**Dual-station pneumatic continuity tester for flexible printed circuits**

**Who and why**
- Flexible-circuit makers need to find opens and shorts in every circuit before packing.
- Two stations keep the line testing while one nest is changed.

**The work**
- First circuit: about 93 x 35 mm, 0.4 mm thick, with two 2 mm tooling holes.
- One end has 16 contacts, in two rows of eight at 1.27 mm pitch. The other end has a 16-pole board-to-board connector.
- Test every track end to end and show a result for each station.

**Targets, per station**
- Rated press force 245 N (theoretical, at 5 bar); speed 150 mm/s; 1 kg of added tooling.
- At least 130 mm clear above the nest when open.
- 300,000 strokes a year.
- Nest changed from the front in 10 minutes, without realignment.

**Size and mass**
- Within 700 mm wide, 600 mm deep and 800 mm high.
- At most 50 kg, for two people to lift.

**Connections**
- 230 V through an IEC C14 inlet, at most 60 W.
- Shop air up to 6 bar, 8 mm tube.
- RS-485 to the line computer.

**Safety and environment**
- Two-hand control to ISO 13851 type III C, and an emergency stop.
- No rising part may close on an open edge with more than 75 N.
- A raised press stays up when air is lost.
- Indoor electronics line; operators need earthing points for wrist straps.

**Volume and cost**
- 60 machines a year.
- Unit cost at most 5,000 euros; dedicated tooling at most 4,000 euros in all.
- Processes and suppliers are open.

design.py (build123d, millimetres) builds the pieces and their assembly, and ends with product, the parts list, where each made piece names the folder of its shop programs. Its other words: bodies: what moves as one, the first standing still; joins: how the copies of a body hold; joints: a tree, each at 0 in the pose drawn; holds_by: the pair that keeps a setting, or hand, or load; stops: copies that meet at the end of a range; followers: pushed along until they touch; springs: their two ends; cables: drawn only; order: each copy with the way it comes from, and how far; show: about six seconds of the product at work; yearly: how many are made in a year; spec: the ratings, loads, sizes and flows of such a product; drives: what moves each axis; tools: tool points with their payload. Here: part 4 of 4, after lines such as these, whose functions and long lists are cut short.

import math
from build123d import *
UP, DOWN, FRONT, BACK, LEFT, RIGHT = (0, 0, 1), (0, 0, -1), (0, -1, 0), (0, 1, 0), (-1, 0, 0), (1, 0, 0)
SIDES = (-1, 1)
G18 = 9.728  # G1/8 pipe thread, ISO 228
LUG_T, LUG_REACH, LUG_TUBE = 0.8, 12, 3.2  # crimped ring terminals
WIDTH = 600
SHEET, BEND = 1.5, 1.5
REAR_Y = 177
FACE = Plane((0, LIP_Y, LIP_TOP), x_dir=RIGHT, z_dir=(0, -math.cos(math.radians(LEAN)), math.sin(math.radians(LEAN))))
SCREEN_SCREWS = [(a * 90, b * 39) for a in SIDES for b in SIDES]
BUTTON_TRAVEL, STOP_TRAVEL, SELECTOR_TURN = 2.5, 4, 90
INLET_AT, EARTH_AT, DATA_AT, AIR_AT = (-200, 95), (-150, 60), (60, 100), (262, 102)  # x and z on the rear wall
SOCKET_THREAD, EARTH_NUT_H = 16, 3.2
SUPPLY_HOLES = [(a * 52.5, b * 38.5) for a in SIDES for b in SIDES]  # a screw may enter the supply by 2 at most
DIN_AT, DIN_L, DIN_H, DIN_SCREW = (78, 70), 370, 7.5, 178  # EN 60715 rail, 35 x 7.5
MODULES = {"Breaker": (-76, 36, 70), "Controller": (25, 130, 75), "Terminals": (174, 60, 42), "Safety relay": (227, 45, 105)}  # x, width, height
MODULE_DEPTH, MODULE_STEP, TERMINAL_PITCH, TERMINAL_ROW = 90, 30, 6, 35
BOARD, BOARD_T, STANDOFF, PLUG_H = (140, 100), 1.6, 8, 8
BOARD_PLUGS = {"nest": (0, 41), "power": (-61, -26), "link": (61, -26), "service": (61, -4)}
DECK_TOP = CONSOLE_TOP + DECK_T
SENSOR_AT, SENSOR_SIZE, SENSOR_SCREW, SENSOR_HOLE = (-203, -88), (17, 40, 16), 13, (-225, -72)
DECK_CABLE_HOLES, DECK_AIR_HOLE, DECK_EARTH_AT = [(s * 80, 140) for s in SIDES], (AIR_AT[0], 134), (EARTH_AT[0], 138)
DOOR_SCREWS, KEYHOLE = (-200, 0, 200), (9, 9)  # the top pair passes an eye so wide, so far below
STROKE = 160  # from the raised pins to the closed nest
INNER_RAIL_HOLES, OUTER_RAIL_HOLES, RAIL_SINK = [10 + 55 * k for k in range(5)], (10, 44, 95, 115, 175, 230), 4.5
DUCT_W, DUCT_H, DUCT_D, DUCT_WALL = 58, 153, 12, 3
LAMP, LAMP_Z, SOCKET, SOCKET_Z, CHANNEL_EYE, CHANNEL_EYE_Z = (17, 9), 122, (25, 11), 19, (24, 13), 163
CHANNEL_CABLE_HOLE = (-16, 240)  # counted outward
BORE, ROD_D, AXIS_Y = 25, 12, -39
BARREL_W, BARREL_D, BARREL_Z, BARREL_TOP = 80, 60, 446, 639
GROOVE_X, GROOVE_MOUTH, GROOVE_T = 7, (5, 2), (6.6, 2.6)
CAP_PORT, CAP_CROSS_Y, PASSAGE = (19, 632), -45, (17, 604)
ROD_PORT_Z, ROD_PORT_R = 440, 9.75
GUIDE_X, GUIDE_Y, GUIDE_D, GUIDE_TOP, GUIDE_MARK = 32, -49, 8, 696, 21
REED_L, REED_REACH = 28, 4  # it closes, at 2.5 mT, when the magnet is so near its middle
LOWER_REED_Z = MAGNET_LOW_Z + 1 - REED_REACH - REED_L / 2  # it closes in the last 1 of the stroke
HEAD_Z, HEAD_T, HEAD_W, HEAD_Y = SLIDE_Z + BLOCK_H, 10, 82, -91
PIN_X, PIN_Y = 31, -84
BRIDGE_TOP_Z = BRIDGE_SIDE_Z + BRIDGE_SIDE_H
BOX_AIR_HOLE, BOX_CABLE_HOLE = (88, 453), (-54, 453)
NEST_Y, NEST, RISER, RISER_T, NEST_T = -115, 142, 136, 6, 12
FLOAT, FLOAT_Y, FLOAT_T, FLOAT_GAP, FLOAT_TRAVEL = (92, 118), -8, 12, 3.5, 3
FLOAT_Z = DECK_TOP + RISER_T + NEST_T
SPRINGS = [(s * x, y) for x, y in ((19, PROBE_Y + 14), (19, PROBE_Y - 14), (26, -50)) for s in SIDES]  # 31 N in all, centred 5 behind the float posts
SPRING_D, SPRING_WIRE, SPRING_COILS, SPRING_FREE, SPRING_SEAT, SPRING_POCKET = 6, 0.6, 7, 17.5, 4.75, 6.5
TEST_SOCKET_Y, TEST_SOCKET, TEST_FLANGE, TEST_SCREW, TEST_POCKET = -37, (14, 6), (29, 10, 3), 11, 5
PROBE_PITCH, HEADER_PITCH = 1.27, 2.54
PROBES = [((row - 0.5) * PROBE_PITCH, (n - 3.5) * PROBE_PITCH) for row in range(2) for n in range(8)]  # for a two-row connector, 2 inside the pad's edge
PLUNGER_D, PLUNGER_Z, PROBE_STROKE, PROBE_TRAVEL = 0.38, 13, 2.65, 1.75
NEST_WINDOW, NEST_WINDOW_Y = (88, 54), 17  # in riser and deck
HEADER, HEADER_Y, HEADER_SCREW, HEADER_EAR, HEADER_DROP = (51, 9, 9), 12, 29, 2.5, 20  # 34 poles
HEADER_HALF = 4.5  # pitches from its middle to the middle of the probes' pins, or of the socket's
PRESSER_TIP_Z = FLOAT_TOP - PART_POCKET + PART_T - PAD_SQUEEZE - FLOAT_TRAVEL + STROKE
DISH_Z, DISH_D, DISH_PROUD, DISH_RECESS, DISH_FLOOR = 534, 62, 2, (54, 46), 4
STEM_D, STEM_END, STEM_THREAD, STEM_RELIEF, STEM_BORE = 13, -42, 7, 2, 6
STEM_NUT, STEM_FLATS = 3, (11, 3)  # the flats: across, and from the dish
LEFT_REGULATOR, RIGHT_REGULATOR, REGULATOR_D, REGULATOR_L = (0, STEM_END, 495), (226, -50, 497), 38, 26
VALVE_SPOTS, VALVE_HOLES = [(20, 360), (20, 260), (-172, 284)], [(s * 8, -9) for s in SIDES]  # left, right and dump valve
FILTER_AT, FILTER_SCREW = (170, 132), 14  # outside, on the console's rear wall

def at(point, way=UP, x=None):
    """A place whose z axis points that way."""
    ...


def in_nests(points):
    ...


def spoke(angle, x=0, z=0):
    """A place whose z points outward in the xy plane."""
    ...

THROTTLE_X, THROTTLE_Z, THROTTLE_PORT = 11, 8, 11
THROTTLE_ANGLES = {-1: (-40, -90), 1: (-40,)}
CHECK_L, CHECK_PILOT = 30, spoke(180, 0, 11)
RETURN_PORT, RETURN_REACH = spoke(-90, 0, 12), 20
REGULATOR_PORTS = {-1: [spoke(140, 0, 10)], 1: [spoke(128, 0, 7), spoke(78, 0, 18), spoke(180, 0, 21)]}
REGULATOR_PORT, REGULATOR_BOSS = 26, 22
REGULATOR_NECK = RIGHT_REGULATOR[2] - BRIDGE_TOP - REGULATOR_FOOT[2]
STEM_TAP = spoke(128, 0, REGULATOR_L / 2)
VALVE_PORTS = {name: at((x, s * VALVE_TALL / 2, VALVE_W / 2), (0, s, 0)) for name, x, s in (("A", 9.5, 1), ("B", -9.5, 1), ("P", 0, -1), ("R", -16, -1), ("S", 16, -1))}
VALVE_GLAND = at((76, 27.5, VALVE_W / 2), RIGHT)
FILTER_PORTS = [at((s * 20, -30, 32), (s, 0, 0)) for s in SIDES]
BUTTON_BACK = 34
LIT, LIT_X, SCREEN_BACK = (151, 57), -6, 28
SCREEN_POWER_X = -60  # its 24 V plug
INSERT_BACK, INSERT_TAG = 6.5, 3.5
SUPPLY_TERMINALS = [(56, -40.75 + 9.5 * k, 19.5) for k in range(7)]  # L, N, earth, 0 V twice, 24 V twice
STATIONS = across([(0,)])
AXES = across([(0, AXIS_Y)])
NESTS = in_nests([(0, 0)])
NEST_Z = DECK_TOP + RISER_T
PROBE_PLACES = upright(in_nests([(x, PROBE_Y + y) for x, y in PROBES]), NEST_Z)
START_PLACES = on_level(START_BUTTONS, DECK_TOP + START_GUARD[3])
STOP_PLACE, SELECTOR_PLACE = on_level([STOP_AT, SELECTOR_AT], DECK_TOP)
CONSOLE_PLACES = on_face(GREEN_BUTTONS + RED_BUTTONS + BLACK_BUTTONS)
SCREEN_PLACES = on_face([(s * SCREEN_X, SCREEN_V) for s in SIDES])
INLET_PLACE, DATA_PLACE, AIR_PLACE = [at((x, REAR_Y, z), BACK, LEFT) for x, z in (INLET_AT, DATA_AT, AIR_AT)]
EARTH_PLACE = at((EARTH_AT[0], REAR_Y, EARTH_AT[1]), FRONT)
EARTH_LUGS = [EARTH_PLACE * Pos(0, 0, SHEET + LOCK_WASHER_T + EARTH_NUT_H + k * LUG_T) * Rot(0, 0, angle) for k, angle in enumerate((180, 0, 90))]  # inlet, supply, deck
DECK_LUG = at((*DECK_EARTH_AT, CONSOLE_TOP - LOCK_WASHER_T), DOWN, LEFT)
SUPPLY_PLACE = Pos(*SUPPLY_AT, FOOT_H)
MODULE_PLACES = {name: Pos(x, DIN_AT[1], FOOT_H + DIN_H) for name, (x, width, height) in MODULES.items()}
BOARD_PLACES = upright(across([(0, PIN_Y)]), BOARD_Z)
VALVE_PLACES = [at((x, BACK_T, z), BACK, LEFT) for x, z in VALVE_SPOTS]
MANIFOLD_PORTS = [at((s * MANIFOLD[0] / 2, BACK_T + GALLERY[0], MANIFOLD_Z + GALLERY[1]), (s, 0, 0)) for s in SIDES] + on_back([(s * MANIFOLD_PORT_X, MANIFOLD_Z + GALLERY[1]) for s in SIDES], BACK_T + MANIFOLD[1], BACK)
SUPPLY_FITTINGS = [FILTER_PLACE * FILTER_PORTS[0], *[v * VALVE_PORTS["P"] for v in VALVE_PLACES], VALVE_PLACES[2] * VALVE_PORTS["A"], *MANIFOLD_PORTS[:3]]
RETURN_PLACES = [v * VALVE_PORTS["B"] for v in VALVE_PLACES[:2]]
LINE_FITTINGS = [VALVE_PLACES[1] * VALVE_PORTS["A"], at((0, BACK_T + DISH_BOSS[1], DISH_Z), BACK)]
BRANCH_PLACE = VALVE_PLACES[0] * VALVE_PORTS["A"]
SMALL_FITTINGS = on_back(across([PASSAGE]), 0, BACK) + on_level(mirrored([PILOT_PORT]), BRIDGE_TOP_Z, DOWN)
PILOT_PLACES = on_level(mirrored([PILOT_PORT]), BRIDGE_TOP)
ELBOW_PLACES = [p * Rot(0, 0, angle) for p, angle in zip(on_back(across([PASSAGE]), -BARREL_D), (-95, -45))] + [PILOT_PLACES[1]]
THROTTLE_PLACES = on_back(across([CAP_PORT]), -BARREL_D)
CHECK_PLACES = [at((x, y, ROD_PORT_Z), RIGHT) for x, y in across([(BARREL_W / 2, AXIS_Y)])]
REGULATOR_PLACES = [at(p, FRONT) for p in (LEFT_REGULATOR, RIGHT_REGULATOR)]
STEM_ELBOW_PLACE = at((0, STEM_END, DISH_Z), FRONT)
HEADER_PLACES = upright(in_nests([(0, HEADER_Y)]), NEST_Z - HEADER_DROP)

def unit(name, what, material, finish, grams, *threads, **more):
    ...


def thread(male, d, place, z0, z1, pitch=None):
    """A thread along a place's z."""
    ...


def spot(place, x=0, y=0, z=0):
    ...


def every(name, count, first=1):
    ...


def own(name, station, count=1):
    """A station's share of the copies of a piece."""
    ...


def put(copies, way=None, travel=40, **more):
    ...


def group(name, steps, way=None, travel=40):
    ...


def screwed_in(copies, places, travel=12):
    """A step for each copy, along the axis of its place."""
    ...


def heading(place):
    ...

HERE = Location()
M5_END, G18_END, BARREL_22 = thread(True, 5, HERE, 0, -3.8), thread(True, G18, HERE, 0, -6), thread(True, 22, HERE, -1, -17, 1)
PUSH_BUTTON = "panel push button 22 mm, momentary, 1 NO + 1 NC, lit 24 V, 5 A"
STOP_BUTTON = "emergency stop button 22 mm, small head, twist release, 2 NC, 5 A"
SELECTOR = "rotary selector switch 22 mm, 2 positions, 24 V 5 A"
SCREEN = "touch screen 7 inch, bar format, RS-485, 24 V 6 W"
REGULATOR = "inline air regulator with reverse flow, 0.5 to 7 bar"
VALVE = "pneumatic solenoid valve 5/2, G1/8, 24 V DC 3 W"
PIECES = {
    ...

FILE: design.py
    **unit("Left regulator", REGULATOR, "aluminium", "aluminium", 90, thread(False, G18, spoke(90, 0, REGULATOR_L / 2), REGULATOR_BOSS, 10)),
    **unit("Right regulator", REGULATOR, "aluminium", "black paint", 90, thread(False, 5, spoke(-90, 0, REGULATOR_L / 2), REGULATOR_NECK, 10)),
    **unit("Regulator knob", REGULATOR, "PA6", "black plastic", 15),
    **unit("Stem elbow", "elbow G1/8, female to male, with a 4 mm non-return branch", "brass", "nickel", 28, thread(False, G18, HERE, 0, STEM_THREAD + 1),
           thread(True, G18, spoke(-90, 0, REGULATOR_L / 2) * Pos(0, 0, DISH_Z - LEFT_REGULATOR[2] - REGULATOR_BOSS), 0, 6)),
    **unit("Stem locknut", "locknut G1/8", "brass", "nickel", 2, thread(False, G18, HERE, 0, STEM_NUT)),
    **unit("Return valve", "return-stroke pressure valve G1/8, fixed at 2 bar, with meter-in throttle and free exhaust, 4 mm tube", "brass and PBT", "white plastic", 26, G18_END),
    **unit("Left throttle", "dual flow control M5, meter-in and meter-out, two 4 mm ports", "brass and PBT", "black plastic", 14, M5_END),
    **unit("Right throttle", "dual flow control M5, meter-in and meter-out, 4 mm tube", "brass and PBT", "black plastic", 14, M5_END),
    **unit("Pilot check valve", "pilot-operated check valve with throttle and hand release M5, 4 mm tube", "brass", "nickel", 22, M5_END),
    **unit("Elbow fitting", "miniature push-in elbow M5, 4 mm tube", "brass and PBT", "white plastic", 4, M5_END),
    **unit("Pilot fitting", "push-in fitting M5, 4 mm tube, wide collar", "brass and PBT", "white plastic", 6, M5_END),
    **unit("Small fitting", "miniature push-in fitting M5, 4 mm tube", "brass", "nickel", 5, M5_END),
    **unit("Line fitting", "push-in fitting G1/8, 4 mm tube", "brass", "nickel", 10, G18_END),
    **unit("Supply fitting", "push-in fitting G1/8, 6 mm tube", "brass", "nickel", 12, G18_END),
    **unit("Branch fitting", "push-in branch G1/8, two 4 mm tubes", "brass and PBT", "black plastic", 12, G18_END),
    **unit("Silencer", "sintered exhaust silencer G1/8", "bronze", "bronze", 9, G18_END),
    **unit("Port plug", "screw plug G1/8", "brass", "nickel", 8, G18_END),
    **unit("Solenoid valve", VALVE, "aluminium", "aluminium", 66, *[thread(False, G18, p, 0, -8) for p in VALVE_PORTS.values()]),
    **unit("Valve coil", VALVE, "PA6 over copper", "black plastic", 55),
    **unit("Filter regulator", "air filter-regulator G1/8 with gauge and bracket, set to 5 bar", "aluminium", "dark grey paint", 290, *[thread(False, G18, p, 0, -8) for p in FILTER_PORTS]),
    **unit("Pressure switch", "pressure switch G1/8, 3 bar, 24 V", "brass", "black plastic", 45, G18_END),
    **unit("Shut-off valve", "venting shut-off valve G1/8, 8 mm tube", "brass", "nickel", 55, G18_END),
    **unit("Air bulkhead", "push-in bulkhead union, 6 mm tube", "brass", "nickel", 24, thread(True, SOCKET_THREAD, HERE, 0, -10, 1)),
    **unit("Socket nut", "panel nut M16 x 1", "brass", "nickel", 3, thread(False, SOCKET_THREAD, HERE, 0, 3, 1)),

    **unit("Screen", SCREEN, "ABS and glass", "#0b3f4c plastic", 420, *[thread(False, 4, Pos(x, y, -SHEET), 0, -8) for x, y in SCREEN_SCREWS]),
    **unit("Screen panel", SCREEN, "glass", "#8ff0f5 plastic", 22),
    **unit("Green button", PUSH_BUTTON, "PA66", "black plastic", 18, BARREL_22), **unit("Green button cap", PUSH_BUTTON, "PC", "#1f9a55 plastic", 2),
    **unit("Red button", PUSH_BUTTON, "PA66", "#d8202f plastic", 18, BARREL_22), **unit("Red button cap", PUSH_BUTTON, "PC", "#ee3038 plastic", 2),
    **unit("Black button", PUSH_BUTTON, "stainless steel", "dark steel", 24, BARREL_22), **unit("Black button cap", PUSH_BUTTON, "PC", "black plastic", 2),
    **unit("Button nut", "panel nut M22 x 1", "brass", "nickel", 5, thread(False, 22, HERE, 0, 3.5, 1)),
    **unit("Stop button", STOP_BUTTON, "PA66", "black plastic", 30, BARREL_22), **unit("Stop button neck", STOP_BUTTON, "zinc", "chrome", 14), **unit("Stop button mushroom", STOP_BUTTON, "PC", "#e01828 plastic", 5),
    **unit("Mode selector", SELECTOR, "PA66", "black plastic", 26, BARREL_22), **unit("Mode selector knob", SELECTOR, "aluminium", "aluminium", 3),
    **unit("Reed switch", "cylinder reed switch 24 V for a T-groove, with its clamp", "PBT", "white plastic", 4),
    **unit("Photo sensor", "photoelectric switch 24 V, diffuse", "PBT", "black plastic", 18, *[thread(False, 3, Pos(0, s * SENSOR_SCREW, 0), 0, 9) for s in SIDES]),
    **unit("Nest lamp", "LED panel lamp 17 x 9, 24 V 0.5 W", "PC", "light grey plastic", 4),
    **unit("Service socket", "panel socket, 4 poles, 25 x 11", "PBT", "dark grey plastic", 7),
    **unit("Mains inlet", "IEC appliance inlet with switch and 2 A slow fuse, C14, 10 A", "PA6", "black plastic", 30),
    **unit("Data socket", "circular panel socket 16 mm, 4 poles, RS-485", "zinc", "nickel", 12, thread(True, SOCKET_THREAD, HERE, 0, -16, 1)),
    **unit("Power supply", "enclosed power supply 24 V 108 W, 4.5 A, 129 x 97 x 30", "aluminium", "aluminium", 340, *[thread(False, 3, Pos(x, y, 0), 0, 3) for x, y in SUPPLY_HOLES]),
    **unit("Device rail", "top-hat rail 35 x 7.5, 370 long", "steel", "zinc steel", 120),
    **unit("Breaker", "circuit breaker 2 poles, 230 V 2 A, with rail clip", "PA66", "white plastic", 220),
    **unit("Terminals", "terminal block set 24 V with fused outlets, 1 A each, with rail clip", "PA66", "grey plastic", 110),
    **unit("Controller", "programmable controller 24 V 8 W, 24 inputs, 16 outputs 0.5 A, RS-485, with rail clip", "PC", "dark grey plastic", 520),
    **unit("Safety relay", "configurable safety relay 24 V 2 W, two-channel stop, monitored reset and two two-hand controls of ISO 13851 type IIIC, 4 outputs 2 A, with rail clip", "PA66", "yellow plastic", 190),
}

SIDE_NAMES = ("left", "right")
HEAD_PIECES = {"Inner carriage": 1, "Outer carriage": 1, "Slide plate": 1, "Carriage screw": 8, "Head block": 1, "Head block screw": 2, "Head plate": 1, "Presser plate": 1, "Head screw": 4,
               "Head dowel": 2, "Stop pad": 2, "Presser": 1, "Presser pad": 1, "Presser screw": 2, "Guide pin": 2, "Guide pin nut": 2, "Outer bracket": 1, "Inner bracket": 1, "Outer bracket screw": 2, "Inner bracket screw": 2,
               "Guide rod": 2, "Guide rod screw": 2, "Floating coupling": 1, "Rod locknut": 1, "Piston rod": 1, "Piston": 1, "Piston nut": 1, "Piston seal": 1, "Piston inner seal": 1, "Wear band": 1, "Piston magnet": 1}
PROBE_NUMBERS = range(1, len(PROBE_PLACES) + 1)
FLOAT_PIECES = {"Nest top": 1, "Alignment bush": 2, "Locating pin": 2, "Float post": 2, "Test socket": 1, "Test socket screw": 2}
BUTTONS = [(name, f"{colour} button-{n}", f"{colour} button cap-{n}", place) for (name, colour, n), place in zip((
    ("left start", "Green", 1), ("middle start", "Green", 2), ("right start", "Green", 3), ("left pass", "Green", 4), ("left retest", "Green", 5), ("right pass", "Green", 6), ("right retest", "Green", 7),
    ("left fail", "Red", 1), ("right fail", "Red", 2), ("left reset", "Black", 1), ("right reset", "Black", 2)), START_PLACES + CONSOLE_PLACES)]
OUT, IN = tuple(FACE.z_dir), tuple(-FACE.z_dir)
WALLS = ["Left console side-1", "Right console side-1"]


def pressed(copies, *hosts):
    """Copies pressed into their hosts, an equal share in each."""
    return [[copy, hosts[k * len(hosts) // len(copies)], "press"] for k, copy in enumerate(copies)]


def station_joins(k):
    first = lambda name: own(name, k)[0]
    return [*pressed(own("Guide bush", k, 4) + own("Rod bush", k), first("Rod cover")), *pressed(own("Barrel dowel", k, 2), "Back plate-1"), *pressed(own("Nest dowel", k, 2), "Deck-1"),
            *pressed(own("Alignment bush", k, 2) + own("Locating pin", k, 2) + own("Float post", k, 2), first("Nest top")), *pressed(own("Float bush", k, 2), first("Nest base")),
            *pressed(own("Strip dowel", k, 2), "Back plate-1"), *pressed(own("Head dowel", k, 2), first("Head block")),
            [first("Presser pad"), first("Presser"), "glue"], *[[pad, first("Head plate"), "glue"] for pad in own("Stop pad", k, 2)],
            *[[probe, first("Probe block"), "glue"] for probe in own("Probe", k, len(PROBES))],  # epoxy holds the receptacle; the probe pulls out of it
            [first("Bumper"), first("Cylinder cap"), "glue"], *[[switch, first("Barrel"), "clamp"] for switch in own("Reed switch", k, 2)]]


JOINS = [
    *[[wall, end, "weld"] for wall in WALLS for end in ("Console front-1", "Console rear-1")],  # TIG corner seams, ground flush
    *pressed(every("Foot nut", 4), "Console front-1", "Console rear-1"), *pressed(every("Cover nut", 8), *WALLS, "Console front-1", "Console rear-1"),
    *pressed(every("Deck nut", 2), *WALLS), *pressed(every("Deck nut", 2, 3), "Console rear-1"), *pressed(every("Deck nut", 4, 5), *WALLS), *pressed(every("Small deck nut", 2), *WALLS),
    *pressed(["Earth stud-1", *every("Filter nut", 2)], "Console rear-1"), *pressed(every("Board standoff", 8) + every("Device rail nut", 2), "Bottom cover-1"), *pressed(every("Frame dowel", 2), "Back plate-1"),
    *[join for name, count in (("Strip nut", 6), ("Door nut", 6), ("Top cover nut", 4)) for join in pressed(every(name, count), *every("Cabinet side", 2))],
    *[[name + "-1", "Device rail-1", "clamp"] for name in MODULES], *[[*own("Screen panel", k), *own("Screen", k), "glue"] for k in range(2)],
    *station_joins(0), *station_joins(1),
]


def cylinder_steps(k):
    """A cylinder is built on the bench, with bore, rod and seals greased for life, then screwed to the back plate."""
    one = lambda name: own(name, k)
    lower_ring, upper_ring = own("Cover O-ring", k, 2)
    lower_bushes, upper_bushes = own("Guide bush", k, 4)[0::2], own("Guide bush", k, 4)[1::2]
    return group(f"{SIDE_NAMES[k]} cylinder", [
        put(one("Barrel")), put(one("Cross hole plug"), RIGHT, 10),
        put(own("Reed switch", k, 2)[0], UP, 35), put(own("Reed switch", k, 2)[1], DOWN, 35),  # they drop in from the front with their cams turned
        *group(f"{SIDE_NAMES[k]} piston", [put(one("Piston")), put(one("Piston magnet"), in_place="opened"), put(one("Wear band"), in_place="opened"), put(one("Piston seal"), DOWN, 10),
                                           *group(f"{SIDE_NAMES[k]} rod", [put(one("Piston rod")), put(one("Piston inner seal"), UP, 25)], DOWN, 30), put(one("Piston nut"), UP, 10)], DOWN, 200),
        *group(f"{SIDE_NAMES[k]} rod cover", [put(one("Rod cover")), put(one("Rod bush"), UP, 20), put(lower_bushes, DOWN, 15), put(upper_bushes, UP, 15), put(lower_ring, UP, 10)], DOWN, 60),
        put(own("Rod cover screw", k, 4), DOWN, 30), put(one("Rod seal"), DOWN, 40), put(one("Seal washer"), DOWN, 35), put(one("Seal circlip"), DOWN, 35),
        *group(f"{SIDE_NAMES[k]} cap", [put(one("Cylinder cap")), put(one("Bumper"), DOWN, 10), put(upper_ring, DOWN, 10)], UP, 20),
        put(own("Cap screw", k, 4), UP, 20), put(one("Rod locknut"), DOWN, 25), put(one("Pilot check valve"), RIGHT, 10), put(one("Small fitting"), BACK, 10),
        put(f"{SIDE_NAMES[k].title()} throttle-1", FRONT, 10), put(one("Elbow fitting"), FRONT, 10)], FRONT, 120)


def station_steps(k):
    one, side = lambda name: own(name, k), SIDE_NAMES[k]
    return [
        put(own("Strip dowel", k, 2), FRONT, 10), put(one("Inner strip") + one("Outer strip"), FRONT), put(own("Strip rear screw", k, 3), BACK, 15), put(one("Strip front screw"), FRONT, 15),
        put(one("Inner rail"), FRONT), put(one("Outer rail"), FRONT), put(own("Inner rail screw", k, len(INNER_RAIL_HOLES)) + own("Outer rail screw", k, len(OUTER_RAIL_HOLES)), FRONT, 20),
        put(one("Inner carriage") + one("Outer carriage"), UP, 65),
        put(own("End block", k, 2), FRONT), put(own("End block screw", k, 4), BACK, 25),
        *group(f"{side} channel", [put(one("Centre channel")), put(one("Nest lamp") + one("Service socket"), BACK, 15)], FRONT), put(own("Channel screw", k, 4), FRONT, 25),
        put(one("Slide plate"), FRONT), put(own("Carriage screw", k, 8), FRONT, 15),
        put(one("Outer bracket") + one("Inner bracket"), FRONT), put(own("Outer bracket screw", k, 2) + own("Inner bracket screw", k, 2), FRONT, 20),
        put(own("Barrel dowel", k, 2), FRONT, 20), *cylinder_steps(k), put(own("Barrel screw", k, 2), FRONT, 70),
        *group(f"{side} head plate", [put(one("Head plate")), put(own("Guide pin", k, 2), DOWN, 20), put(own("Guide pin nut", k, 2) + own("Stop pad", k, 2), UP, 10)], DOWN, 60),
        put(one("Floating coupling"), DOWN, 25), put(own("Guide rod", k, 2), UP, 250), put(own("Guide rod screw", k, 2), path=[[0, 0, -100], [0, -250, 0]]),
        *group(f"{side} head block", [put(one("Head block")), put(own("Head dowel", k, 2), UP, 30)], DOWN, 70), put(own("Head block screw", k, 2), FRONT, 65),
        *group(f"{side} presser", [put(one("Presser plate")), put(one("Presser"), DOWN, 10), put(own("Presser screw", k, 2), UP, 20), put(one("Presser pad"), DOWN, 10)], DOWN, 40),
        put(own("Head screw", k, 4), DOWN, 40),
        put(own("Bridge side", k, 2), FRONT, 110), put(own("Bridge side screw", k, 4), BACK, 25),
        *group(f"{side} bridge top", [put(f"{side.title()} bridge top-1"), put(own("Stop knob", k, 2), UP, 65), put(own("Stop knob locknut", k, 2), DOWN, 55), put(f"Small fitting-{3 + k}", DOWN, 10),
                                      put(("Pilot fitting-1", "Elbow fitting-3")[k], UP, 10)], FRONT, 110),
        put(own("Bridge top screw", k, 4), UP, 20), put(one("Bridge bottom"), FRONT, 110), put(own("Bridge bottom screw", k, 4), DOWN, 20),
        put(one("Bridge fascia"), FRONT), put(own("Fascia screw", k, 4), FRONT, 15),
        put(own("Nest dowel", k, 2), UP, 20), put(one("Nest riser"), UP),
        *group(f"{side} nest", [
            put(one("Nest base")), put(own("Float bush", k, 2), DOWN, 15), put(own("Stop post", k, 2), UP, 12),
            *group(f"{side} probes", [put(one("Probe block")), *[put(list(pair), UP, 25) for pair in zip(own("Probe", k, len(PROBES)), own("Probe plunger", k, len(PROBES)))]], DOWN, 30), put(own("Probe block screw", k, 2), DOWN, 15),
            put(own("Header spacer", k, 2), DOWN, 10), put(one("Nest header"), DOWN, 10), put(own("Header screw", k, 2), DOWN, 35),
            put(own("Float spring", k, len(SPRINGS)), UP, 15),
            *group(f"{side} nest top", [put(one("Nest top")), put(own("Alignment bush", k, 2) + own("Locating pin", k, 2), UP, 15), put(own("Float post", k, 2), UP, 35),
                                        put(one("Test socket"), DOWN, 15), put(own("Test socket screw", k, 2), DOWN, 12)], UP, 40),
            put(own("Shoulder screw", k, 4), UP, 30), put(own("Nest guide", k, 2), UP, 20), put(own("Nest guide screw", k, 4), UP, 20)], UP, 40),
        put(own("Nest screw", k, 4), path=[[0, 0, 60], [0, -250, 0]]),
    ]


# The steel flats are deburred by brush on both faces before they are bent and coated.
# Thread sealant goes on the cross hole plugs and on both ends of the regulator stem; the bought fittings bring their own seals.
# Threadlocker goes on the piston nuts, guide pin nuts, stop posts, shoulder screws and every screw of the moving heads.
# The inner rail is set against its dowelled strip; the outer one is screwed down as the slide plate is run along.
# Groove and dowels place the pins on the slide plate. What is left is trimmed at the carriage screws, from the front, with the head down.
# The guide rods find their own place: their screws are tightened with the head up.
# The boards' leads are plugged in on the open chassis. Each nest's ribbon is drawn up through its window and plugged in above the deck.
ORDER = [
    put("Console front-1"), put(every("Foot nut", 2) + every("Cover nut", 2, 5), path=[[0, 0, 8], [0, 120, 0]]),
    *[step for k, way in enumerate((LEFT, RIGHT)) for step in group(f"{SIDE_NAMES[k]} wall", [
        put(WALLS[k]), put(own("Cover nut", k, 2), UP, 8), put(own("Deck nut", k) + every("Deck nut", 2, 5 + 2 * k) + own("Small deck nut", k), DOWN, 8)], way)],
    *group("rear wall", [put("Console rear-1"), put(every("Foot nut", 2, 3) + every("Cover nut", 2, 7), UP, 8), put(every("Deck nut", 2, 3), DOWN, 8), put("Earth stud-1", BACK, 15), put(every("Filter nut", 2), FRONT, 8)], BACK, 60),
    *[put(copy, path=[[0, -60, 0], [0, 0, 150]]) for copy in ("Earthing washer-1", "Earth nut-1", *every("Earth lug", 3), "Earthing washer-2", "Earth nut-2")],
    put(every("Foot", 4), DOWN, 20), put(["Mains inlet-1", "Data socket-1", "Air bulkhead-1"], BACK), put(every("Inlet screw", 2), BACK, 15), put(every("Inlet nut", 2) + every("Socket nut", 2), path=[[0, -60, 0], [-30, 0, 150]]),
    *[put(own("Screen", k) + own("Screen panel", k), IN, 20) for k in range(2)], put("Screen bezel-1", OUT, 20), put(every("Bezel screw", 8), OUT, 15),
    *[put([f"{colour} button-{n}", f"{colour} button cap-{n}"], OUT, 45) for colour, numbers in (("Green", (4, 5, 6, 7)), ("Red", (1, 2)), ("Black", (1, 2))) for n in numbers],
    *[put([f"Button nut-{n}" for n in numbers], path=[[35 * v for v in IN], [-30 * s, 90, 0], [0, 0, 150]]) for s, numbers in zip(SIDES, ((1, 2, 5, 7), (3, 4, 6, 8)))],
    *group("chassis", [
        put("Bottom cover-1"), put(every("Board standoff", 8) + every("Device rail nut", 2), DOWN, 12), put("Power supply-1", UP), put(every("Supply screw", 4), DOWN, 10),
        put("Device rail-1", UP), put(every("Device rail screw", 2), UP, 15), *[put(name + "-1", RIGHT, DIN_L) for name in MODULES],
        put(every("Measuring board", 2), UP), put(every("Board screw", 8), UP, 10)], DOWN, 130),
    put(every("Cover screw", 8), DOWN, 10),
    *group("frame", [
        put("Deck-1"), *group("upright", [put("Back plate-1"), put(every("Frame dowel", 2), DOWN, 20)], UP, 20),
        put(every("Gusset", 2), BACK, 20), put(every("Frame screw", 10), DOWN, 25), put(every("Gusset screw", 6), FRONT, 25),
        put(every("Start guard", 3), UP), *[put([f"Green button-{n}", f"Green button cap-{n}"], UP, 45) for n in (1, 2, 3)],
        put(["Stop button-1", "Stop button neck-1", "Stop button mushroom-1"], UP, 45), put(["Mode selector-1", "Mode selector knob-1"], UP, 45), put(every("Button nut", 5, 9), DOWN, 35),
        put(["Large strap post-1", "Small strap post-1", "Photo sensor-1"], UP), put([*every("Strap post washer", 2), "Deck earth washer-1"], DOWN, 10), put("Deck earth lug-1", DOWN, 10),
        put([*every("Strap post screw", 2), *every("Sensor screw", 2), "Deck earth screw-1"], DOWN, 20)], UP, 60),
    put(every("Deck screw", 4) + every("Small deck screw", 2), UP, 20),
    *station_steps(0), *station_steps(1),
    put("Port dish-1", BACK, 20), put(every("Dish screw", 3), BACK, 15), put("Regulator stem-1", FRONT, 15), put("Stem locknut-1", FRONT, 15),
    *group("left regulator", [put(["Left regulator-1", "Regulator knob-1"]), put("Stem elbow-1", UP, 15)], FRONT, 80),
    *group("right regulator", [put(["Right regulator-1", "Regulator knob-2"]), put("Regulator foot-1", DOWN, 10), put("Regulator screw-1", DOWN, 20)], UP, 20), put(every("Regulator foot screw", 2), UP, 15),
    put("Air manifold-1", BACK), put(every("Manifold screw", 2), FRONT, 25), put("Pressure switch-1", BACK, 12),
    *[put([f"Solenoid valve-{n}", f"Valve coil-{n}"], BACK) for n in (1, 2, 3)], put(every("Valve screw", 6), BACK, 30),
    put("Filter regulator-1", BACK), put(every("Filter screw", 2), BACK, 10), put("Shut-off valve-1", LEFT, 12),
    put(every("Silencer", 6), DOWN, 12), put(["Port plug-1", "Branch fitting-1", *every("Return valve", 2)], UP, 12), *screwed_in(every("Line fitting", 2), LINE_FITTINGS), *screwed_in(every("Supply fitting", 8), SUPPLY_FITTINGS),
    *[step for k, way in enumerate((LEFT, RIGHT)) for step in group(f"{SIDE_NAMES[k]} cabinet side", [
        put(own("Cabinet side", k)), put(own("Strip nut", k, 3), BACK, 8), put(own("Door nut", k, 3), FRONT, 8), put(own("Top cover nut", k, 2), DOWN, 8)], way, 60)],
    put(every("Cabinet foot screw", 4), UP, 20), put(every("Cabinet washer", 4), BACK, 10), put(every("Cabinet screw", 4), BACK, 10),
    put(every("Edge strip", 2), FRONT), put(every("Edge strip screw", 6), FRONT, 20),
    put([*every("Service lid", 2), "Wide lid-1"], BACK, 170), put(every("Service lid screw", 6), UP, 12),  # once the leads are on their terminals, which all lie under the hatches
    put("Top cover-1", UP), put(every("Top cover screw", 4), UP, 12), put(["Door screw-3", "Door screw-6"], BACK, 12),
    {"group": "door", "steps": [put("Rear door-1"), put("Door handle-1", BACK, 10), put(every("Handle screw", 2), FRONT, 12)]}, put("@door", path=[[0, 0, KEYHOLE[1]], [0, 120, 0]]),
    put(every("Door screw", 2) + every("Door screw", 2, 4), BACK, 12),
]


def way_of(a, b):
    return [round(v, 4) for v in (Vector(b) - Vector(a)).normalized()]


def run(d, finish, *corners, start="frame"):
    """A wire or tube laid in straight runs, rounded at each corner. start: the body that its first end is on."""
    ways = [way_of(a, b) for a, b in zip(corners, corners[1:])]
    room = [math.dist(a, b) / (1 if k in (0, len(ways) - 1) else 2) - 0.5 for k, (a, b) in enumerate(zip(corners, corners[1:]))]
    through = [(corners[0], ways[0])]
    for k, corner in enumerate(corners[1:-1]):
        back = min(5 * d, room[k], room[k + 1])
        through += [(Vector(corner) + Vector(way) * (s * back), way) for s, way in zip(SIDES, ways[k:k + 2])]
    through.append((corners[-1], ways[-1]))
    return {"d": d, "finish": finish, "through": [["frame" if k else start, [round(v, 2) for v in point], way] for k, (point, way) in enumerate(through)]}


def hose(start, start_z, end, end_z, *between):
    """A 4 mm tube that hangs free between two push-in sockets."""
    return {"d": 4, "finish": TUBE, "through": [["frame", spot(start, z=start_z), heading(start)], *[["frame", list(point)] for point in between], ["frame", spot(end, z=end_z), [-v for v in heading(end)]]]}


def out_of(place, z, length, x=0, y=0):
    """The first straight of a wire or tube, from its socket."""
    return spot(place, x, y, z), spot(place, x, y, z + length)


def into(place, z, length, x=0, y=0):
    return out_of(place, z, length, x, y)[::-1]

def from_lug(place, length):
    return [spot(place, x, 0, LUG_TUBE / 2 + 0.1) for x in (LUG_REACH - 2, LUG_REACH + length)]


def terminal(name, row, column):
    """A screw terminal of a device on the rail: row -1 is the front one."""
    last = int(MODULES[name][1] / TERMINAL_PITCH) - 2
    return spot(MODULE_PLACES[name], (column - last / 2) * TERMINAL_PITCH, row * TERMINAL_ROW, MODULE_STEP - 1)


def by_loom(start, name, row, column, lane):
    """From a point, along the loom before or behind the rail, and down into a terminal. Each lane is a place in the bundle."""
    end = terminal(name, row, column)
    x, y = end[:2]
    loom_y, loom_z = y + row * (LOOM_GAP + LANE * (lane % 5)), LOOM_Z + LANE * (lane // 5)
    start = (start[0], start[1], loom_z)
    sideways = [(start[0], loom_y, loom_z), (x, loom_y, loom_z)] if abs(start[0] - x) > LOOM_GAP else [(x, loom_y, loom_z)]
    return [start, *sideways, (x, y, loom_z), end]


def link(d, finish, a, b, height):
    """A short wire from one terminal up and over to another."""
    return run(d, finish, a, (*a[:2], height), (*b[:2], height), b)


def panel_lead(place, back, lane, *goal):
    """From the back of a button or screen in the console's face."""
    start, x, y, z = spot(place, z=-back), *spot(place, z=-back - 18)
    onward = by_loom((x + LANE * (lane % 2), LOOM_START, z), *goal, lane)
    return run(3, GREY, start, (x, y, z), *onward)


def dropped(d, finish, points, *goal):
    """A lead whose last point lies over the console's inside: it drops to the loom."""
    return run(d, finish, *points, *by_loom(points[-1], *goal))


def board_lead(d, k, plug, *goal):
    return dropped(d, GREY, [spot(BOARD_PLACES[k], *BOARD_PLUGS[plug], BOARD_T + PLUG_H)], *goal)


def through_deck(k, place, z):
    """A place in the bundle that goes down one of the deck's cable holes."""
    x, y = DECK_CABLE_HOLES[k]
    return x + 7 * math.cos(place * math.pi / 3), y + 7 * math.sin(place * math.pi / 3), z


def from_cabinet(d, finish, points, k, place, name, column, lane, shift=0):
    """Down a deck hole, forward under the deck and on to a rear terminal. shift: to lie beside its twin."""
    *points, (x, y, z) = [[v + shift for v in point] for point in (*points, through_deck(k, place, UNDER_DECK + LANE * (place % 3)))]
    end = terminal(name, 1, column)
    loom_y = end[1] + LANE * lane
    sideways = [(x, loom_y, z)] if abs(x - end[0]) > LOOM_GAP else []
    return run(d, finish, *points, (x, y, points[-1][2]), (x, y, z), *sideways, (end[0], loom_y, z), (*end[:2], LOOM_Z), end)


def twin(common, points, k, place, column, common_column, lane):
    """The two wires of a switch or lamp: one to the controller, the common one to its supply terminal."""
    return [from_cabinet(1.2, "white plastic", points, k, place, "Controller", column, lane, 0.55), from_cabinet(1.2, common, points, k, place, "Terminals", common_column, lane + 0.5, -0.55)]


def station_leads(k):
    x, inward = STATIONS[k][0], -SIDES[k]
    box_x, box_z = x + BOX_CABLE_HOLE[0], BOX_CABLE_HOLE[1]
    groove_y, face_y = GROOVE_MOUTH[1] + GROOVE_T[1] / 2 - BARREL_D, -BARREL_D - 2
    duct_x, duct_y, duct_z = x - inward * CHANNEL_CABLE_HOLE[0], (DUCT_WALL - DUCT_D) / 2, CHANNEL_CABLE_HOLE[1]
    upper = [(x + GROOVE_X, groove_y, BARREL_TOP - REED_L), (x + GROOVE_X, groove_y, BRIDGE_TOP_Z + 2), (x + GROOVE_X, face_y, BARREL_Z + 2), (x + GROOVE_X, face_y, BARREL_Z - 13)]
    lower = [(x - GROOVE_X, face_y, LOWER_REED_Z), (x - GROOVE_X, face_y, BARREL_Z - 9)]
    reeds = [wire for n, (s, start) in enumerate(zip(SIDES, (upper, lower))) for wire in twin(
        "brown plastic", [*start, (box_x + s * 1.6, face_y, start[-1][2]), (box_x + s * 1.6, AXIS_Y, box_z), (box_x + s * 1.6, 34 + s * 2, box_z)], k, 1 + n, 2 + 2 * k + n, 4 + 2 * k + n, n)]
    lamp = twin("black plastic", [(x, INSERT_TAG - INSERT_BACK - 1, DECK_TOP + LAMP_Z), (x, duct_y, DECK_TOP + LAMP_Z - 18), (duct_x, duct_y, duct_z + 3), (duct_x, 36, duct_z + 3)], k, 4, 6 + k, 1 + k, 2)
    plug = spot(BOARD_PLACES[k], *BOARD_PLUGS["service"], BOARD_T + PLUG_H)
    hole_x, hole_y, z = through_deck(k, 5, UNDER_DECK)
    service = run(3.5, GREY, (x, -3, DECK_TOP + SOCKET_Z), (x, -3, DECK_TOP + SOCKET_Z + 24), (duct_x + inward * 3, duct_y, duct_z + 2), (duct_x + inward * 3, 30, duct_z + 2), (hole_x, hole_y, duct_z + 2),
                  (hole_x, hole_y, z), (*plug[:2], z), plug)
    return [*reeds, *lamp, service, board_lead(4, k, "power", "Terminals", -1, 3 + k, 15 + k), board_lead(4, k, "link", "Controller", -1, 7 + 3 * k, 17 + k)]


def nest_leads(k):
    """The header is wired as the board's: probes on pins 1 to 16, its left half, and the test socket on 19 to 34; 17 and 18 are ground.

    One straight ribbon, with 100 of slack, goes on to the board.
    """
    (x, y), header = NESTS[k], HEADER_PLACES[k]
    probe_wires = []
    for a, b in PROBES:
        row, column = a / PROBE_PITCH, b / PROBE_PITCH + HEADER_HALF
        pin, level = spot(header, -column * HEADER_PITCH, row * HEADER_PITCH, 3.5), NEST_Z - 13 - a
        probe_wires.append(run(0.4, "grey plastic", (x + a, PIN_Y + b, NEST_Z - 9), (x + a, PIN_Y + b, level), (*pin[:2], level), pin))
    between_rows, lead_z = spot(header, HEADER_HALF * HEADER_PITCH), DECK_TOP + RISER_T / 2
    socket_lead = run(0.3, "amber plastic", (x, y + TEST_SOCKET_Y, FLOAT_Z), (x, y + TEST_SOCKET_Y, lead_z), (x, y + NEST_WINDOW_Y - NEST_WINDOW[1] / 2, lead_z),
                      (*between_rows[:2], lead_z), between_rows, start=f"{SIDE_NAMES[k]} nest")
    plug, board = spot(header, z=-HEADER[2]), spot(BOARD_PLACES[k], *BOARD_PLUGS["nest"], BOARD_T + PLUG_H)
    ribbon = run(1, "grey plastic", plug, (*plug[:2], 105), (x, plug[1] - 45, 105), (x, plug[1] - 45, 50), (*board[:2], 50), board)
    return [*probe_wires, socket_lead, ribbon]


def station_tubes(k):
    """Inside a bridge box: the rod-end line and the pilot line of the check valve."""
    x, check = STATIONS[k][0], CHECK_PLACES[k]
    port = spot(RETURN_PLACES[k] * RETURN_PORT, z=RETURN_REACH - 4)
    hole_x, hole_z, lane_y = x + BOX_AIR_HOLE[0], BOX_AIR_HOLE[1], 62 + 28 * k
    rising = [(port[0], lane_y, port[2]), (port[0], lane_y, hole_z)]
    return [run(4, TUBE, port, *rising, (hole_x, lane_y, hole_z), (hole_x, -10, hole_z), *into(check, CHECK_L - 4, 24)),
            run(4, TUBE, *out_of(SMALL_FITTINGS[2 + k], 10, 22), *into(check * CHECK_PILOT, 11, 30))]


TUBE, SUPPLY_TUBE, GREY, EARTH = "#eceee6 plastic", "blue plastic", "dark grey rubber", "green plastic"
LOOM_START, LOOM_GAP, LOOM_Z, LANE, UNDER_DECK = -135, 30, 70, 4.5, 128
FILTER_OUT, LEFT_P, RIGHT_P, DUMP_P, DUMP_A, MANIFOLD_IN, MANIFOLD_RIGHT, MANIFOLD_REAR = SUPPLY_FITTINGS
ELBOW_PORTS = [p * at((0, 0, 9), RIGHT) for p in ELBOW_PLACES]
THROTTLE_PORTS = [p * spoke(angle, THROTTLE_X, THROTTLE_Z) for s, p in zip(SIDES, THROTTLE_PLACES) for angle in THROTTLE_ANGLES[s]]
REGULATOR_SOCKETS = [p * port for s, p in zip(SIDES, REGULATOR_PLACES) for port in REGULATOR_PORTS[s]]
SUPPLY_SCREWS = [spot(SUPPLY_PLACE, *p) for p in SUPPLY_TERMINALS]

# Air: shut-off valve and filter-regulator, outside at the rear, then dump valve and manifold feed the two station valves at 5 bar.
# Port A of each goes through its regulator and throttle to the cap end and pilots the check valve.
# Port B, open when the coil is off, raises the head through the return valve: 2 bar on 378 mm2 is 76 N, or 62 N beyond the head's weight,
# which is under the 75 N that an open edge may close with, at the bridge and at the cap.
# Both ends are metered in, so a head keeps to 150 mm a second from an empty cylinder too, as when the air returns after a stop.
# The cap end then fills to its full pressure only once the nest is closed, and the air that a stop shuts in the rod end is at 2 bar at most.
# Both pilots get the full 5 bar: the left from the branch fitting, the right from a second socket on its regulator's inlet.
# The left throttle's second tube only carries exhaust: the stem elbow's branch shuts against the supply, so no air passes the regulator by.
TUBES = [
    hose(THROTTLE_PORTS[1], THROTTLE_PORT - 3, REGULATOR_SOCKETS[0], REGULATOR_PORT - 4, (-85, -68, 606), (-67, -65, 580), (-49, -59, 550), (-33, -54, 526)),
    hose(THROTTLE_PORTS[0], THROTTLE_PORT - 3, STEM_ELBOW_PLACE * STEM_TAP, 8, (-65, -66, 604), (-41, -62, 579), (-20, -57, 557)),
    hose(ELBOW_PORTS[0], 8, PILOT_PLACES[0], 9, (-111, -70, 550), (-115, -72, 505)),
    hose(ELBOW_PORTS[1], 8, REGULATOR_SOCKETS[1], REGULATOR_PORT - 4, (163, -68, 577), (184, -64, 551)),
    hose(THROTTLE_PORTS[2], THROTTLE_PORT - 3, REGULATOR_SOCKETS[2], REGULATOR_PORT - 4, (190, -68, 597), (215, -68, 565), (231, -68, 538)),
    hose(ELBOW_PORTS[2], 8, REGULATOR_SOCKETS[3], REGULATOR_PORT - 4, (154, -77, 485), (184, -75, 494)),
    run(6, SUPPLY_TUBE, *out_of(FILTER_OUT, 12, AIR_AT[0] - FILTER_AT[0] - 32), spot(AIR_PLACE, z=8)),
    run(6, SUPPLY_TUBE, spot(AIR_PLACE, z=-16), (*DECK_AIR_HOLE, AIR_AT[1]), (*DECK_AIR_HOLE, 280), (AIR_AT[0] - 60, 160, 330), (VALVE_SPOTS[2][0] + 30, 160, 330),
        (VALVE_SPOTS[2][0], 110, 290), (VALVE_SPOTS[2][0], 110, spot(DUMP_P, z=52)[2]), *into(DUMP_P, 12, 40)),
    run(6, SUPPLY_TUBE, *out_of(DUMP_A, 12, 50), (-205, spot(MANIFOLD_IN)[1], 410), *into(MANIFOLD_IN, 12, 155)),
    run(6, SUPPLY_TUBE, *out_of(MANIFOLD_REAR, 12, 64), (VALVE_SPOTS[0][0], 118, 480), (VALVE_SPOTS[0][0], 118, spot(LEFT_P, z=42)[2]), *into(LEFT_P, 12, 30)),
    run(6, SUPPLY_TUBE, *out_of(MANIFOLD_RIGHT, 12, 40), (90, 132, 520), (VALVE_SPOTS[1][0], 132, 400), (VALVE_SPOTS[1][0], 132, spot(RIGHT_P, z=46)[2]), *into(RIGHT_P, 12, 34)),
    run(4, TUBE, *out_of(BRANCH_PLACE, 20, 40, y=4.3), (0, 72, 480), *into(LINE_FITTINGS[1], 12, 40)),
    run(4, TUBE, *out_of(BRANCH_PLACE, 20, 85, y=-4.3), (-70, 52, 520), (spot(SMALL_FITTINGS[0])[0], 52, 550), *into(SMALL_FITTINGS[0], 10, 42)),
    run(4, TUBE, *out_of(LINE_FITTINGS[0], 12, 24), (spot(LINE_FITTINGS[0])[0], 100, spot(LINE_FITTINGS[0], z=36)[2]), (spot(LINE_FITTINGS[0])[0], 100, 480), (spot(SMALL_FITTINGS[1])[0], 52, 540), *into(SMALL_FITTINGS[1], 10, 42)),
    *station_tubes(0), *station_tubes(1),
]

# Electrics
# Rails: 230 V 2 A from the inlet's switch and fuse, through the breaker, to the supply; earth goes to its own stud, and on to the supply and to a screw in the deck that holds nothing else.
#   24 V 4.5 A from the supply to the fused terminals (1.6 A used): controller, safety relay, screens, lamps, sensors and measuring boards.
#   24 V 0.4 A for the valves, from three outputs of the safety relay.
#   5 V 0.1 A on each measuring board, from its own regulator.
# Valves, 3 W each, by two-core leads down the deck holes. Only the safety relay switches a station's valve on: when that station's start button
#   and the middle one are pressed within 0.5 s of each other, after all three were released, and only for as long as both are held.
#   Nothing bridges this: the hands stay on the buttons through stroke and test, under 3 s, and letting go of either raises the head.
#   The controller, by its lead to the relay, can only end the stroke. A button that is wedged or welded blocks the next start.
# Reed switches and pressure switch: between 24 V and controller inputs, by their own leads; the lower reed only starts the measuring.
# Nest lamps: between controller outputs and 0 V.
# Start buttons: NO and NC contact to the safety relay, by six-core leads. Reset buttons: safety relay. Other console buttons with their lamps,
#   and selector: controller. A four-core lead each.
# Stop button: both closed contacts to the safety relay, by a four-core lead; all three valves drop, so the air is dumped until a reset is pressed.
# Screens, measuring boards and data socket: the controller's RS-485 line. Each screen (0.25 A) and board has a 24 V lead from a 1 A outlet of its own;
#   the two screens take 0.5 A in all.
# Test current, 2.3 mA: board, ribbon, nest header, a probe, the circuit's track, the test socket, and back by header and ribbon.
# A lead of several cores is drawn to one screw of its plug-in terminal strip, and without its ties and service loop
WIRES = [
    *[run(2.4, colour, *out_of(INLET_PLACE, -30, -reach, x, -15.5), (end[0], REAR_Y - 30 - reach, z), (*end[:2], z), end)
      for colour, x, reach, z, end in (("blue plastic", 7, 18, LOOM_Z + 8, terminal("Breaker", 1, 0)), ("brown plastic", -7, 12, LOOM_Z + 14, terminal("Breaker", 1, 4)))],
    run(2.4, EARTH, *from_lug(EARTH_LUGS[0], 22), spot(EARTH_PLACE, -34, 0, 58), *into(INLET_PLACE, -30, -28, 0, -11.5)),
    run(2.4, EARTH, *from_lug(EARTH_LUGS[1], 28), (EARTH_AT[0] + 40, SUPPLY_SCREWS[2][1], EARTH_AT[1]), (*SUPPLY_SCREWS[2][:2], EARTH_AT[1]), SUPPLY_SCREWS[2]),
    run(2.4, EARTH, *from_lug(EARTH_LUGS[2], 28), (EARTH_AT[0] - 42, DECK_EARTH_AT[1], UNDER_DECK), *from_lug(DECK_LUG, 30)[::-1]),
    link(2.4, "brown plastic", terminal("Breaker", -1, 4), SUPPLY_SCREWS[0], LOOM_Z), link(2.4, "blue plastic", terminal("Breaker", -1, 0), SUPPLY_SCREWS[1], LOOM_Z - 6),
    link(2.4, "black plastic", SUPPLY_SCREWS[4], terminal("Terminals", 1, 0), LOOM_Z + 26), link(2.4, "red plastic", SUPPLY_SCREWS[6], terminal("Terminals", 1, 3), LOOM_Z + 31),
    link(3, GREY, terminal("Terminals", 1, 2), terminal("Controller", 1, 18), LOOM_Z - 6), link(3, GREY, terminal("Terminals", 1, 8), terminal("Safety relay", 1, 0), LOOM_Z - 6),
    link(4, GREY, terminal("Safety relay", 1, 1), terminal("Controller", 1, 19), LOOM_Z),
    dropped(4, GREY, [spot(STOP_PLACE, z=2 - BUTTON_BACK)], "Safety relay", -1, 3, 19),
    *[dropped(4, GREY, [spot(place, z=2 - BUTTON_BACK)], "Safety relay", -1, column, 10 + n) for n, (place, column) in enumerate(zip(START_PLACES, (1, 2, 4)))],
    dropped(3, GREY, [spot(SELECTOR_PLACE, z=2 - BUTTON_BACK)], "Controller", -1, 5, 13),
    *[panel_lead(place, BUTTON_BACK - 2, n, "Controller", -1, column) for n, (place, column) in enumerate(zip(CONSOLE_PLACES, (0, 1, 19, 18, 2, 17)))],
    *[panel_lead(place, BUTTON_BACK - 2, 6 + k, "Safety relay", -1, 5 * k) for k, place in enumerate(CONSOLE_PLACES[6:])],
    *[panel_lead(place, SCREEN_BACK, 8 + k, "Controller", -1, 6 + 6 * k) for k, place in enumerate(SCREEN_PLACES)],
    *[panel_lead(place * Pos(SCREEN_POWER_X, 0, 0), SCREEN_BACK, 20 + k, "Terminals", -1, 5 + k) for k, place in enumerate(SCREEN_PLACES)],
    dropped(3, "light grey rubber", [(SENSOR_AT[0] - SENSOR_SIZE[0] / 2, SENSOR_HOLE[1], DECK_TOP + 12), (*SENSOR_HOLE, DECK_TOP + 12)], "Controller", -1, 9, 14),
    run(4, GREY, spot(DATA_PLACE, z=-16), (DATA_AT[0], REAR_Y - 40, DATA_AT[1]), (terminal("Controller", 1, 12)[0], REAR_Y - 40, DATA_AT[1]), (*terminal("Controller", 1, 12)[:2], DATA_AT[1]), terminal("Controller", 1, 12)),
    from_cabinet(4, GREY, [*out_of(VALVE_PLACES[0] * VALVE_GLAND, -3, 20)], 0, 0, "Safety relay", 3, 3),
    from_cabinet(4, GREY, [*out_of(VALVE_PLACES[1] * VALVE_GLAND, -3, 34)], 0, 3, "Safety relay", 5, 4),
    from_cabinet(4, GREY, [*out_of(VALVE_PLACES[2] * VALVE_GLAND, -3, 22), (-267, 146, spot(VALVE_PLACES[2] * VALVE_GLAND)[2]), (DECK_CABLE_HOLES[1][0], 146, 200)], 1, 0, "Safety relay", 4, 5),
    from_cabinet(4, GREY, [*out_of(MANIFOLD_PORTS[3], 35, 24), (45, 101, 500), (45, 101, 340)], 1, 3, "Controller", 16, 3),
    *station_leads(0), *station_leads(1), *nest_leads(0), *nest_leads(1),
]

PRESS_FORCE, PRESS_SPEED = 245, 150  # N at 5 bar on the 25 bore; mm a second, set by the throttles
AIR_BAR = 6  # the most that the shop's line gives


def air(inlet, outlet, bore):
    return {"of": "air", "bar": AIR_BAR, "in": inlet, "out": outlet, "bore": bore}


product = {
    "name": "Dual-station pneumatic continuity tester",
    "yearly": 60,
    "pieces": PIECES,
    "bodies": {"frame": [],
               **{f"{side} head": [copy for name, count in HEAD_PIECES.items() for copy in own(name, k, count)] for k, side in enumerate(SIDE_NAMES)},
               **{f"{side} nest": [copy for name, count in FLOAT_PIECES.items() for copy in own(name, k, count)] for k, side in enumerate(SIDE_NAMES)},
               **{f"plunger {n}": [f"Probe plunger-{n}"] for n in PROBE_NUMBERS},
               **{f"{side} knob": own("Regulator knob", k) for k, side in enumerate(SIDE_NAMES)},
               **{f"{name} button": [cap] for name, body, cap, place in BUTTONS},
               "stop head": ["Stop button neck-1", "Stop button mushroom-1"], "selector knob": ["Mode selector knob-1"]},
    "joins": JOINS,
    "joints": [*[{"name": f"{side} press", "type": "slide", "on": "frame", "moves": f"{side} head", "at": [*AXES[k], HEAD_Z], "axis": DOWN, "range": [0, STROKE]} for k, side in enumerate(SIDE_NAMES)],
               *[{"name": f"{side} float", "type": "slide", "on": "frame", "moves": f"{side} nest", "at": [*STATIONS[k], PIN_Y, FLOAT_Z], "axis": DOWN, "range": [0, FLOAT_TRAVEL]} for k, side in enumerate(SIDE_NAMES)],
               *[{"name": f"probe {n}", "type": "slide", "on": "frame", "moves": f"plunger {n}", "at": spot(place, z=PLUNGER_Z), "axis": DOWN, "range": [0, PROBE_STROKE],
                  "holds_by": [f"Probe-{n}", f"Probe plunger-{n}"]} for n, place in zip(PROBE_NUMBERS, PROBE_PLACES)],
               *[{"name": f"{side} pressure", "type": "hinge", "on": "frame", "moves": f"{side} knob", "at": spot(REGULATOR_PLACES[k], z=REGULATOR_L), "axis": BACK,
                  "holds_by": [f"{side.title()} regulator-1", *own("Regulator knob", k)]} for k, side in enumerate(SIDE_NAMES)],  # a knob ends after some turns, inside its regulator
               *[{"name": name, "type": "slide", "on": "frame", "moves": f"{name} button", "at": spot(place), "axis": [-v for v in heading(place)], "range": [0, BUTTON_TRAVEL],
                  "holds_by": [body, cap]} for name, body, cap, place in BUTTONS],
               {"name": "stop", "type": "slide", "on": "frame", "moves": "stop head", "at": spot(STOP_PLACE), "axis": DOWN, "range": [0, STOP_TRAVEL],
                "holds_by": ["Stop button-1", "Stop button neck-1"]},  # it latches, and a twist frees it; the twist is left out
               {"name": "mode", "type": "hinge", "on": "frame", "moves": "selector knob", "at": spot(SELECTOR_PLACE), "axis": DOWN, "range": [0, SELECTOR_TURN],
                "holds_by": ["Mode selector-1", "Mode selector knob-1"]}],
    "stops": [stop for k, side in enumerate(SIDE_NAMES) for stop in (
        {"joint": f"{side} press", "at": 0, "between": own("Stop pad", k, 2)[:1] + own("Stop knob", k, 2)[:1]},
        {"joint": f"{side} press", "at": STROKE, "between": own("Guide pin", k, 2)[:1] + own("Alignment bush", k, 2)[:1]},  # the bush then stands on its post
        {"joint": f"{side} float", "at": 0, "between": own("Nest top", k) + own("Shoulder screw", k, 4)[:1]},
        {"joint": f"{side} float", "at": FLOAT_TRAVEL, "between": own("Alignment bush", k, 2)[:1] + own("Stop post", k, 2)[:1]})],
    "followers": [*[{"joint": f"{side} float", "between": own("Alignment bush", k, 2)[:1] + own("Guide pin", k, 2)[:1], "toward": -1} for k, side in enumerate(SIDE_NAMES)],
                  *[{"joint": f"probe {n}", "between": [f"Probe plunger-{n}", *own("Presser pad", (n - 1) // len(PROBES))], "toward": -1} for n in PROBE_NUMBERS]],  # in use the circuit lies between them
    "springs": [{"copy": f"Float spring-{n + 1}", "from": ["frame", [x, y, FLOAT_Z - FLOAT_GAP - SPRING_SEAT]], "to": [f"{SIDE_NAMES[n // len(SPRINGS)]} nest", [x, y, FLOAT_Z + SPRING_SEAT]]}
                for n, (x, y) in enumerate(in_nests(SPRINGS))],
    "drives": [{"joint": f"{side} press", "by": own("Barrel", k) + own("Piston", k), "rated": PRESS_FORCE, "peak": 295, "speed": PRESS_SPEED}
               for k, side in enumerate(SIDE_NAMES)],  # downward; rising, the rod's side gives 76 N
    "tools": [{"on": own("Presser", k)[0], "at": [*STATIONS[k], PIN_Y, PRESSER_TIP_Z], "payload_kg": 1} for k in range(2)],
    "cables": TUBES + WIRES,
    "order": ORDER,
    "show": [step for side in SIDE_NAMES for step in (
        {"move": {f"{side} start": BUTTON_TRAVEL, "middle start": BUTTON_TRAVEL}, "seconds": 0.2}, {"move": {f"{side} press": STROKE}, "seconds": 1.2}, {"move": {f"{side} press": STROKE}, "seconds": 0.5},
        {"move": {f"{side} start": 0, "middle start": 0}, "seconds": 0.2}, {"move": {f"{side} press": 0}, "seconds": 1.2})],
    "spec": {"size": [WIDTH, None, GUIDE_TOP], "grams": 45000,
             "volts": 230, "watts": 60,
             "loads": [{"in": barrel, "bar": AIR_BAR} for barrel in every("Barrel", 2)],
             "flows": [air(spot(MANIFOLD_IN, z=6), spot(MANIFOLD_RIGHT, z=6), 3), air(spot(LINE_FITTINGS[1], z=6), spot(STEM_ELBOW_PLACE, z=10), 3),
                       *[air(spot(SMALL_FITTINGS[k], z=3), spot(ELBOW_PLACES[k], z=3), 2) for k in range(2)],
                       *[air(spot(THROTTLE_PLACES[k], z=3), [AXES[k][0] + 9, AXIS_Y, CAP_PORT[1]], 2) for k in range(2)],
                       *[air(spot(CHECK_PLACES[k], z=6), [AXES[k][0] + ROD_PORT_R, AXIS_Y, BARREL_Z + 20], 2) for k in range(2)]]},
}
